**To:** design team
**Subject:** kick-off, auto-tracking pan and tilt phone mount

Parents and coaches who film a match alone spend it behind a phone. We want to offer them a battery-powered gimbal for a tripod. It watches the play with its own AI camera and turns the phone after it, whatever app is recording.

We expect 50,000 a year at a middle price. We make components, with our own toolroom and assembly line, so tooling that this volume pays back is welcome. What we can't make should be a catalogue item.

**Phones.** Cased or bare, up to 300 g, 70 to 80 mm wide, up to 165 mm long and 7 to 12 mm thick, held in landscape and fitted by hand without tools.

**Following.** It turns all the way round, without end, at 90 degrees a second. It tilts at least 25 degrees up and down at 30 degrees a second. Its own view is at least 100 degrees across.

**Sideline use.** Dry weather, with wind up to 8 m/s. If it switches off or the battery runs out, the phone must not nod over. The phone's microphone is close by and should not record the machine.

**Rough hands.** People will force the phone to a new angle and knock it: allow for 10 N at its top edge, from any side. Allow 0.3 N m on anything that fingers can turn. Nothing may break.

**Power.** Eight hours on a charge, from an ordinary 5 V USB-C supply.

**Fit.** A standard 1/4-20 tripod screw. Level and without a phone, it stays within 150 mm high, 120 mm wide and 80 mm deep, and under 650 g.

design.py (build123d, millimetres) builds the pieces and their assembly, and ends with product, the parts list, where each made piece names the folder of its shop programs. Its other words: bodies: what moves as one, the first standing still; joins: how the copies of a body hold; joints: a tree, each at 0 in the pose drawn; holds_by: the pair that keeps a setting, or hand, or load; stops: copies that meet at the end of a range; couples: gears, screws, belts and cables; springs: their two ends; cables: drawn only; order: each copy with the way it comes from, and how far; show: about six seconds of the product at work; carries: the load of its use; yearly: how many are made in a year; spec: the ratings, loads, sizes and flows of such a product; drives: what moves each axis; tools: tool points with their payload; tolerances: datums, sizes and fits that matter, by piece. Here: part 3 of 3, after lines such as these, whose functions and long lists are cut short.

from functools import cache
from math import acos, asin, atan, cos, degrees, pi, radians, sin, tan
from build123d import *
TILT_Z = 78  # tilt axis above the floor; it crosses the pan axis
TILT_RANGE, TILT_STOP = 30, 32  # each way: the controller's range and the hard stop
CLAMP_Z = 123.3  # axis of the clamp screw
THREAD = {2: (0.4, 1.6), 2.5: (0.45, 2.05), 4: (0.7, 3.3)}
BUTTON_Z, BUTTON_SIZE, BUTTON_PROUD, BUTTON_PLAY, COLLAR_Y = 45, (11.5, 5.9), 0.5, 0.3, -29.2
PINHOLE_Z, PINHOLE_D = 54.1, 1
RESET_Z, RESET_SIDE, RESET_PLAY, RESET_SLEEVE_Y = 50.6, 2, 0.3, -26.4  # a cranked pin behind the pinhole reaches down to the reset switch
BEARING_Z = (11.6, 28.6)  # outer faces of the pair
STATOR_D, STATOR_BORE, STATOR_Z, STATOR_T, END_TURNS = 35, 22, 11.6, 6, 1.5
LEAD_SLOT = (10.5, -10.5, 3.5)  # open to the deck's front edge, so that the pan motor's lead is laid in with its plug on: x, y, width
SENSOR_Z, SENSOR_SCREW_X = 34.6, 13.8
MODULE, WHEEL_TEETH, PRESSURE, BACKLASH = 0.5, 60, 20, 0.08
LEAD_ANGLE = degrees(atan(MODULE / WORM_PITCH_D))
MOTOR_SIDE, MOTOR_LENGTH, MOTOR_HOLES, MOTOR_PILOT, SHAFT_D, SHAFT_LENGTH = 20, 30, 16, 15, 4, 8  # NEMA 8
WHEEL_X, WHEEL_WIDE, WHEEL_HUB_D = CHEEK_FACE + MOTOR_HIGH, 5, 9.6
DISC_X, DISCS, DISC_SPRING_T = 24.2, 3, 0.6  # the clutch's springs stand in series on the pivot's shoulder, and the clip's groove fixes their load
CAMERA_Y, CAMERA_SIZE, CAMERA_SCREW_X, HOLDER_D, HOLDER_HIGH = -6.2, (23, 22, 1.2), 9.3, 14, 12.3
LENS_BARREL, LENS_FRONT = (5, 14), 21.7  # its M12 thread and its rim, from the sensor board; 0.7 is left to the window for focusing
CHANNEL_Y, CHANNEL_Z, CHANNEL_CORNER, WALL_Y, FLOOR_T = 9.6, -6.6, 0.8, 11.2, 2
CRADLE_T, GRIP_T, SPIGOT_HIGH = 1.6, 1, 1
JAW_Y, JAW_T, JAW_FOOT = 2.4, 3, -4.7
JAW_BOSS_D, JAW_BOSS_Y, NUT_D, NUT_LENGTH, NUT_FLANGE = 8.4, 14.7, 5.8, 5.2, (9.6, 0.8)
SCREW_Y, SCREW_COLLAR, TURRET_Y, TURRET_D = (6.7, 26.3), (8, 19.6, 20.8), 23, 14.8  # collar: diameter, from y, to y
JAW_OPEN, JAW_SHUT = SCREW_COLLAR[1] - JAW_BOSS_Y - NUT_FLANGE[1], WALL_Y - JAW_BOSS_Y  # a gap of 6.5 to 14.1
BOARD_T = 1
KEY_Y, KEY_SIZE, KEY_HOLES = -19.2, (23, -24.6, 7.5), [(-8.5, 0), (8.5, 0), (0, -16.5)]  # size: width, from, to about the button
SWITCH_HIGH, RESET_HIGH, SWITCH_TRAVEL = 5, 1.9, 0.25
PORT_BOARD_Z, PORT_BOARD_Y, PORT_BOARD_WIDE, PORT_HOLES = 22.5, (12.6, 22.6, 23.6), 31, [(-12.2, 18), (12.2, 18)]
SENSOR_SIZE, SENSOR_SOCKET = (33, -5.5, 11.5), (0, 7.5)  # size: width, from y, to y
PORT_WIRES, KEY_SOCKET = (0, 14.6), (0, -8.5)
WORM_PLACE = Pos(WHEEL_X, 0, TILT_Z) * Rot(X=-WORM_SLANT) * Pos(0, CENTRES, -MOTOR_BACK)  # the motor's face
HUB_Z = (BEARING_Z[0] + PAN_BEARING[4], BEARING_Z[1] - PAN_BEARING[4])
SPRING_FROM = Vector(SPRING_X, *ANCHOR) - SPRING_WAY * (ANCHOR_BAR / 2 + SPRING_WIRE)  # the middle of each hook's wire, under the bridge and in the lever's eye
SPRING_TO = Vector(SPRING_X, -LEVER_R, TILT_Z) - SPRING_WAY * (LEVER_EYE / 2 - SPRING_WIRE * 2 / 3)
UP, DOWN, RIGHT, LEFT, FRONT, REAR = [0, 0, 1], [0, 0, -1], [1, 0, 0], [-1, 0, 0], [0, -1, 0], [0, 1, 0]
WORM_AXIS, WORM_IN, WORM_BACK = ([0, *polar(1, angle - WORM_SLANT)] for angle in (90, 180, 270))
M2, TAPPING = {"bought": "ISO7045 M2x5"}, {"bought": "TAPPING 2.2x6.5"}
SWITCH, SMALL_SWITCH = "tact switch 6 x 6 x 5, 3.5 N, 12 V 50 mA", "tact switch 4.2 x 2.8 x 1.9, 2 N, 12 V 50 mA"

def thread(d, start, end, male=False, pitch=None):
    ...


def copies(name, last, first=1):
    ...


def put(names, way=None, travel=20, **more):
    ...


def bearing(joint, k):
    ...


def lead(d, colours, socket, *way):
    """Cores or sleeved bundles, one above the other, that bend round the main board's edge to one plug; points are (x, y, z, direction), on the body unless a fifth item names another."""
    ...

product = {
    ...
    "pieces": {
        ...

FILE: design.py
        "Camera": {"bought": "camera module 3.7 MP, MIPI, 3.3 V 0.25 W, M12 holder", "finish": "black plastic", "grams": 4, "threads": [thread(12, (0, 0, HOLDER_HIGH), (0, 0, 2), pitch=0.5)]},
        "Lens": {"bought": "M12 x 0.5 wide-angle lens, 120 degrees, with key notches", "finish": "#100c14 plastic", "material": "glass", "grams": 6, "threads": [thread(12, (0, 0, LENS_BARREL[0]), (0, 0, LENS_BARREL[1]), True, 0.5)]},
        "Front glass": {"bought": "coated dome window glass 16.4 x 0.7", "finish": "clear", "material": "glass", "grams": 0.4},
        "Vision module": {"bought": "AI vision processor module 22 x 22, 1 TOPS, with memory, 3.3 V 1.1 W", "finish": "tin", "grams": 3},
        "Thermal pad": {"bought": "self-adhesive thermal gap pad 18 x 18 x 0.75, silicone-free, 3 W/mK", "finish": "#8fb4d9 rubber", "material": "rubber", "grams": 0.6},
        "USB-C socket": {"bought": "USB Type-C receptacle, 6 pins, 5 V 3 A", "finish": "blackened steel", "grams": 0.6},
        "Push switch": {"bought": SWITCH, "finish": "black plastic", "grams": 0.2},
        "Push switch stem": {"bought": SWITCH, "finish": "black plastic", "grams": 0.05},
        "Reset switch": {"bought": SMALL_SWITCH, "finish": "tin", "grams": 0.05},
        "Reset switch stem": {"bought": SMALL_SWITCH, "finish": "black plastic", "grams": 0.005},
        "Spindle screw, thread lock": {"bought": "ISO7045 M2.5x6"},
        "Neck screw": {"bought": "ISO7045 M2.5x12"},
        "Port screw": {"bought": "ISO7045 M2x3"},
        "Motor screw, thread lock": {"bought": "ISO7045 M2x4"},
        **dict.fromkeys(("Encoder screw", "Cheek screw", "Camera screw"), M2),
        **{name + " screw": TAPPING for name in ("Cone", "Bracket", "Main board", "Cover", "Shell", "Button board")},
    },
    "bodies": {
        "base": ["Base plate-1"],
        "body": ["Pan housing-1", "Pan stator-1", *copies("Pan bearing outer ring", 2), "Pan encoder board-1", *copies("Encoder screw", 2), "Port board-1", "USB-C socket-1", *copies("Port screw", 2),
                 "Drive cheek-1", "Battery cheek-1", *copies("Cheek screw", 8), *copies("Tilt bearing outer ring", 2), "Battery-1", *copies("Battery foam", 2), "Preload spring-1",
                 "Tilt motor-1", "Motor bracket-1", "Worm bearing outer ring-1", *copies("Motor screw, thread lock", 4), *copies("Bracket screw", 2), "Main board-1", "Vision module-1", "Thermal pad-1", "Heat spreader-1", *copies("Main board screw", 4),
                 "Front shell-1", "Rear shell-1", *copies("Shell screw", 8), *copies("Side cap", 2), "Lamp guide-1", "Button board-1", "Push switch-1", "Reset switch-1", *copies("Button board screw", 3)],
        "head": ["Head carrier-1", "Head shell-1", "Camera-1", *copies("Camera screw", 2), "Lens-1", "Front glass-1", "Lens ring-1", "Drive pivot-1", "Cable pivot-1", "Cable bush-1",
                 *copies("Tilt bearing inner ring", 2), "Tilt wave washer-1", "Spring lever-1", "Worm wheel-1", "Clutch washer-1", *copies("Clutch disc spring", DISCS), "Clutch clip-1", "Tilt encoder magnet-1",  # the wheel slips when the head is forced
                 "Clamp body-1", *copies("Neck screw", 4), "Clamp front cover-1", "Clamp rear cover-1", *copies("Cover screw", 4), "Cradle pad-1"],
        "worm": ["Tilt motor shaft-1", "Worm-1", "Worm pin-1", "Worm bearing inner ring-1", "Worm clip-1"],
        "jaw": ["Clamp jaw-1", "Jaw pad-1", "Clamp nut-1"],
        "knob": ["Clamp screw-1", "Knob-1"],
        "button": ["Button-1", "Button lens-1", "Button foam-1", "Push switch stem-1"],  # the foam gives another 0.5 before the stem moves
        "reset": ["Reset pin-1", "Reset switch stem-1"],
    },
    "joins": [
        ["Tripod insert-1", "Base plate-1", "press"], ["Base pad-1", "Base plate-1", "glue"], ["Pan encoder magnet-1", "Pan spindle-1", "glue"], ["Pan stator-1", "Pan housing-1", "glue"],
        *[[race, "Pan housing-1", "press"] for race in copies("Pan bearing outer ring", 2)],  # a transition fit, kept in by the flanges and the preload
        ["Tilt bearing outer ring-1", "Drive cheek-1", "glue"], ["Tilt bearing outer ring-2", "Battery cheek-1", "glue"], ["Worm bearing outer ring-1", "Motor bracket-1", "glue"],
        ["Drive pivot-1", "Head carrier-1", "press"], ["Cable pivot-1", "Head carrier-1", "press"], ["Worm pin-1", "Worm-1", "press"],
        *[[foam, "Battery-1", "glue"] for foam in copies("Battery foam", 2)],
        ["USB-C socket-1", "Port board-1", "solder"], ["Vision module-1", "Main board-1", "solder"], ["Push switch-1", "Button board-1", "solder"], ["Reset switch-1", "Button board-1", "solder"], ["Thermal pad-1", "Vision module-1", "glue"],
        ["Front glass-1", "Lens ring-1", "glue"], ["Lens ring-1", "Head shell-1", "glue"], ["Tilt encoder magnet-1", "Drive pivot-1", "glue"],
        ["Lens-1", "Camera-1", "glue"],  # a slow epoxy in the thread locks the focus
        ["Cradle pad-1", "Clamp body-1", "snap"], ["Jaw pad-1", "Clamp jaw-1", "snap"],
        ["Cable bush-1", "Cable pivot-1", "snap"], ["Clamp nut-1", "Clamp jaw-1", "press"], ["Knob-1", "Clamp screw-1", "glue"],
        ["Lamp guide-1", "Front shell-1", "glue"], ["Button lens-1", "Button-1", "glue"], ["Button foam-1", "Button lens-1", "glue"],
        *[[cap, shell, "snap"] for cap in copies("Side cap", 2) for shell in ("Front shell-1", "Rear shell-1")],
    ],
    "joints": [
        {"name": "pan", "type": "hinge", "on": "base", "moves": "body", "at": [0, 0, sum(BEARING_Z) / 2], "axis": UP},
        {"name": "tilt", "type": "hinge", "on": "body", "moves": "head", "at": [0, 0, TILT_Z], "axis": RIGHT, "range": [-TILT_RANGE, TILT_RANGE]},
        {"name": "worm", "type": "hinge", "on": "body", "moves": "worm", "at": list(WORM_PLACE.position), "axis": WORM_AXIS},
        {"name": "knob", "type": "hinge", "on": "head", "moves": "knob", "at": [0, TURRET_Y, CLAMP_Z], "axis": REAR, "range": [JAW_SHUT * 360 / THREAD[4][0], JAW_OPEN * 360 / THREAD[4][0]]},  # clockwise closes
        {"name": "jaw", "type": "slide", "on": "head", "moves": "jaw", "at": [0, JAW_Y, CLAMP_Z], "axis": REAR, "range": [JAW_SHUT, JAW_OPEN]},
        {"name": "button", "type": "slide", "on": "body", "moves": "button", "at": [0, COLLAR_Y, BUTTON_Z], "axis": REAR, "range": [0, SWITCH_TRAVEL], "holds_by": "hand"},
        {"name": "reset", "type": "slide", "on": "body", "moves": "reset", "at": [0, RESET_SLEEVE_Y, PINHOLE_Z], "axis": REAR, "range": [0, SWITCH_TRAVEL]},
    ],
    "stops": [
        {"joint": "jaw", "at": JAW_SHUT, "between": ["Clamp nut-1", "Clamp body-1"]}, {"joint": "jaw", "at": JAW_OPEN, "between": ["Clamp nut-1", "Clamp screw-1"]},
        {"joint": "button", "at": 0, "between": ["Button-1", "Front shell-1"]}, {"joint": "button", "at": SWITCH_TRAVEL, "between": ["Push switch stem-1", "Push switch-1"]},
        *[{"joint": "reset", "at": at, "between": ["Reset switch stem-1", "Reset switch-1"]} for at in (0, SWITCH_TRAVEL)],
    ],
    "couples": [
        {"follows": "worm", "drive": "tilt", "ratio": -WHEEL_TEETH, "between": ["Worm-1", "Worm wheel-1"]},  # mesh and clutch run in a synthetic grease for plastics with PTFE, NLGI 2: friction 0.1
        {"follows": "jaw", "drive": "knob", "ratio": THREAD[4][0] / 360, "left": True, "between": ["Clamp nut-1", "Clamp screw-1"]},
    ],
    "springs": [{"copy": "Preload spring-1", "from": ["body", list(SPRING_FROM)], "to": ["head", list(SPRING_TO)]}],
    "drives": [
        {"joint": "pan", "by": ["Pan rotor-1", "Pan stator-1"], "rated": 0.1, "peak": 0.12, "speed": 90},
        {"joint": "tilt", "by": ["Tilt motor-1", "Tilt motor shaft-1"], "rated": 0.25, "peak": 0.38, "speed": 30},  # 10 mN m running and 14.5 at a crawl, 60 to 1, 43 per cent greased; the worm locks itself
    ],
    "tools": [{"on": "Cradle pad-1", "at": [0, GRIP_T - CHANNEL_Y - 0.2, CLAMP_Z + 10], "payload_kg": 0.3}],
    "carries": [{"on": ["Cradle pad-1"], "newtons": 3}],
    # Port board: a 5.1 kilohm pull-down on each of the socket's two CC contacts, without which a USB-C supply stays off.
    # Rails: VBUS 5 V 1.5 A, from the USB-C socket through the port board's fuse, 1 A to the charger U5 and 0.5 A to the step-down converter U6. VBAT 3.7 V 3.1 A,
    # from the pack over two 2.5 A contacts a pole and a 4 A fuse to both bridges, and without VBUS through Q1 to U6. 3.3 V 0.7 A for controller, vision module,
    # camera, encoders and lamps. U6 runs only while the button, the controller's HOLD or VBUS enables it: off, the unit takes 0.05 mA.
    # Pan motor: three half bridges of U3, 1.4 A at most, lead "pan motor". Tilt motor: U4, in fine, quiet microsteps, 1.3 A peak a phase, off while the head stands, lead "tilt motor". Their contacts bear 2.5 A.
    # Pan encoder: I2C, lead "pan encoder". Tilt encoder: U7 on the main board's inner side. Camera: MIPI to the vision module, micro-coaxial lead "camera",
    # whose plugs, 2.8 x 1.2 in section, pass the hollow pivot. Button, reset switch and lamps: ribbon "buttons", taped along the front shell.
    # A long press, a stall, a flat battery or the reset pin drops HOLD, which cuts 3.3 V and both bridges. No lead crosses the pan joint.
    "cables": [
        *lead(0.8, "red black white black red", "battery", (-28.2, -16.6, 41.5, RIGHT), (0, -15, 42, RIGHT), (22, -17.4, 42, [1, -0.05, 0]), (32, -18.5, 42.5, [1, -0.2, 0.05])),
        *lead(1.6, "black", "port", (*PORT_WIRES, PORT_BOARD_Z + BOARD_T, UP), (2, 14.6, 35, [0.3, 0, 1]), (8, 7, 41.5, [0.3, -1, 0]), (12, -5, 41.5, [0.5, -1, 0]), (21, -11.3, 41.3, [1, -0.15, 0]), (31, -15, 37.2, [1, -0.8, -0.3])),
        *lead(1.6, "yellow", "pan motor", (*LEAD_SLOT[:2], STATOR_Z + STATOR_T + END_TURNS, UP), (*LEAD_SLOT[:2], 31, UP), (16.5, -12.5, 38.4, [1, -0.3, 0.2]), (23, -13.8, 40, [1, -0.1, 0.3]), (32.5, -16.3, 50, [0.4, -0.4, 1])),
        *lead(1.6, "blue", "tilt motor", (*(WORM_PLACE * Pos(-2, MOTOR_SIDE / 2, 7 - MOTOR_LENGTH)).position, [0, 1, 0.7]), (33, 21.5, 42, [0.1, 0.3, 1]), (35.5, 23.4, 53, [0.3, 0.05, 1])),
        *lead(0.7, "grey black", "buttons", (0, KEY_Y + 1.5, BUTTON_Z + KEY_SOCKET[1] + 2.6, UP), (6, -17.4, 48.6, [1, 0, 0.2]), (14, -20, 49, [1, -1, 0]), (21, -28.5, 51, [1, 0, 0.4]), (33, -26.5, 68, [0.4, 0.2, 1])),
        *lead(1.3, "white", "pan encoder", (*SENSOR_SOCKET, SENSOR_Z + BOARD_T + 4.3, UP), (1.5, 2, 45.2, [0.4, -1, 0]), (10, -7.5, 44.6, [1, -0.6, 0]), (21, -10.3, 45.3, [1, -0.1, 0.2]), (31.5, -14, 55, [0.4, -0.5, 1])),
        *lead(1.3, "black", "camera", (1, CAMERA_Y + 2, TILT_Z, LEFT, "head"), (-11, 0, TILT_Z, LEFT, "head"), (-22.4, 0, TILT_Z, LEFT, "head"), (-28.4, 0, TILT_Z - 6, DOWN), (-28.3, 0, 62, DOWN),
             (-24.6, -7, 52, [0.2, -1, -0.8]), (-19, -13, 46, RIGHT), (0, -12.6, 46.4, RIGHT), (22, -14.6, 46, RIGHT), (34, -19.5, 49, [1, -0.6, 0.6])),
    ],
    "order": [
        put("Base plate-1"), put("Tripod insert-1", UP), put("Pan rotor-1", UP), put("Pan spindle-1", UP), put(copies("Spindle screw, thread lock", 3), DOWN), put("Base cone-1", UP), put(copies("Cone screw", 4), DOWN),
        {"group": "pan hub", "steps": [put("Pan housing-1"), put(bearing("Pan", 1), DOWN), put(bearing("Pan", 2), UP), put("Pan stator-1", DOWN)]}, put("@pan hub", UP, 30),
        put("Pan wave washer-1", UP), put("Spindle clip-1", FRONT, 30), put("Pan encoder magnet-1", UP),
        {"group": "port", "steps": [put("Port board-1"), put("USB-C socket-1", UP)]}, put("@port", UP), put(copies("Port screw", 2), UP), put("Pan encoder board-1", UP), put(copies("Encoder screw", 2), UP),
        {"group": "drive cheek", "steps": [put("Drive cheek-1"), put(bearing("Tilt", 1), LEFT)]}, put("@drive cheek", RIGHT), put(copies("Cheek screw", 4), RIGHT, 30),
        {"group": "tilt motor", "steps": [
            put("Motor bracket-1"), {"group": "worm", "steps": [put("Worm-1"), put("Worm pin-1", RIGHT), put(bearing("Worm", 1), WORM_AXIS), put("Worm clip-1", WORM_IN)]},
            put("@worm", WORM_BACK, 35), put(["Tilt motor-1", "Tilt motor shaft-1"], WORM_BACK), put(copies("Motor screw, thread lock", 4), WORM_AXIS, 35)]},
        put("@tilt motor", RIGHT, 30), put(copies("Bracket screw", 2), LEFT),  # the bracket is pushed against its pegs, away from the pivot, as the mesh will push it
        {"group": "head", "steps": [
            put("Head carrier-1"), put("Drive pivot-1", RIGHT), put("Cable pivot-1", LEFT), put("Camera-1", REAR, 35), put(copies("Camera screw", 2), REAR, 25),
            put("Cable bush-1", LEFT), put("Head shell-1", LEFT, 65), put("Lens-1", FRONT, 25),  # the camera's lead is plugged and threaded before the bush goes in; the lens is focused with the camera running
            {"group": "window", "steps": [put("Lens ring-1"), put("Front glass-1", REAR)]}, put("@window", FRONT), put("Tilt wave washer-1", LEFT),
            {"group": "clamp", "steps": [put("Clamp body-1"), put("Clamp front cover-1", FRONT), put(copies("Cover screw", 2), REAR, 40)]},
            put("@clamp", UP), put(copies("Neck screw", 4), UP, 40), put("Cradle pad-1", UP, 25),
            {"group": "jaw", "steps": [put("Clamp jaw-1"), put("Jaw pad-1", FRONT)]}, put("@jaw", path=[[0, CHANNEL_Y - JAW_BOSS_Y - 0.5, 0], [0, 0, 20]]),
            put("Clamp nut-1", REAR),  # heat-set from the open rear, against a block in the channel
            put("Clamp screw-1", REAR), put("Clamp rear cover-1", REAR), put(copies("Cover screw", 4, 3), REAR), put("Knob-1", REAR)]},
        put("@head", LEFT, 70),
        {"group": "battery cheek", "steps": [put("Battery cheek-1"), put(bearing("Tilt", 2), RIGHT)]}, put("@battery cheek", LEFT), put(copies("Cheek screw", 8, 5), LEFT, 30),
        *[put(disc, RIGHT, 25) for disc in copies("Clutch disc spring", DISCS)], put("Spring lever-1", RIGHT, 25), put("Preload spring-1", RIGHT, 25),
        put("Worm wheel-1", RIGHT, lead=pi * MODULE * WHEEL_TEETH / tan(radians(LEAD_ANGLE)), at=[WHEEL_X, 0, TILT_Z]),  # greased on its teeth and on both clutch faces
        put("Clutch washer-1", RIGHT), put("Clutch clip-1", FRONT, 30), put("Tilt encoder magnet-1", RIGHT),
        {"group": "battery", "steps": [put("Battery-1"), put("Battery foam-1", DOWN), put("Battery foam-2", UP)]}, put("@battery", LEFT, 25),  # its plug is passed through both cheeks from the open front
        {"group": "main board", "steps": [put("Main board-1"), put("Vision module-1", RIGHT)]}, put("@main board", RIGHT), put("Thermal pad-1", RIGHT), put("Heat spreader-1", RIGHT), put(copies("Main board screw", 4), RIGHT),
        {"group": "front", "steps": [
            put("Front shell-1"), {"group": "button", "steps": [put("Button-1"), put("Button lens-1", REAR), put("Button foam-1", REAR)]}, put("@button", REAR, 35), put("Reset pin-1", REAR, 35), put("Lamp guide-1", REAR, 30),
            {"group": "button board", "steps": [put("Button board-1"), put(["Push switch-1", "Push switch stem-1"], FRONT), put(["Reset switch-1", "Reset switch stem-1"], FRONT)]}, put("@button board", REAR, 30), put(copies("Button board screw", 3), REAR, 30)]},
        put("@front", FRONT, 40), put("Rear shell-1", REAR, 40), put(copies("Shell screw", 4), RIGHT), put(copies("Shell screw", 8, 5), LEFT),
        put("Side cap-1", RIGHT), put("Side cap-2", LEFT), put("Base pad-1", DOWN),  # before the caps, every lead is plugged in through the open side, the battery's last
    ],
    "show": [
        {"move": {"knob": -1440}, "seconds": 1}, {"move": {"button": SWITCH_TRAVEL}, "seconds": 0.2}, {"move": {"button": 0}, "light": True, "seconds": 0.2},
        {"move": {"pan": 55, "tilt": 22}, "seconds": 1.1}, {"move": {"pan": -60, "tilt": 10}, "seconds": 1.5}, {"move": {"pan": 20, "tilt": -22}, "seconds": 1.3}, {"move": {"pan": 360, "tilt": 0}, "seconds": 3.8},
    ],
    "tolerances": {"Pan housing": {"features": [{"at": [0, 0, sum(HUB_Z) / 2], "size": "H6", "ra": 0.8}]}},  # the pan bearings' seat
    "spec": {"size": [105, 66, 134.6], "grams": 540, "volts": 3.7, "watts": 2.2, "run_hours": 8, "mates": [["Tripod insert-1", "1/4-20"]], "loads": [{"joint": "knob", "newton_metres": 0.3}]},
}
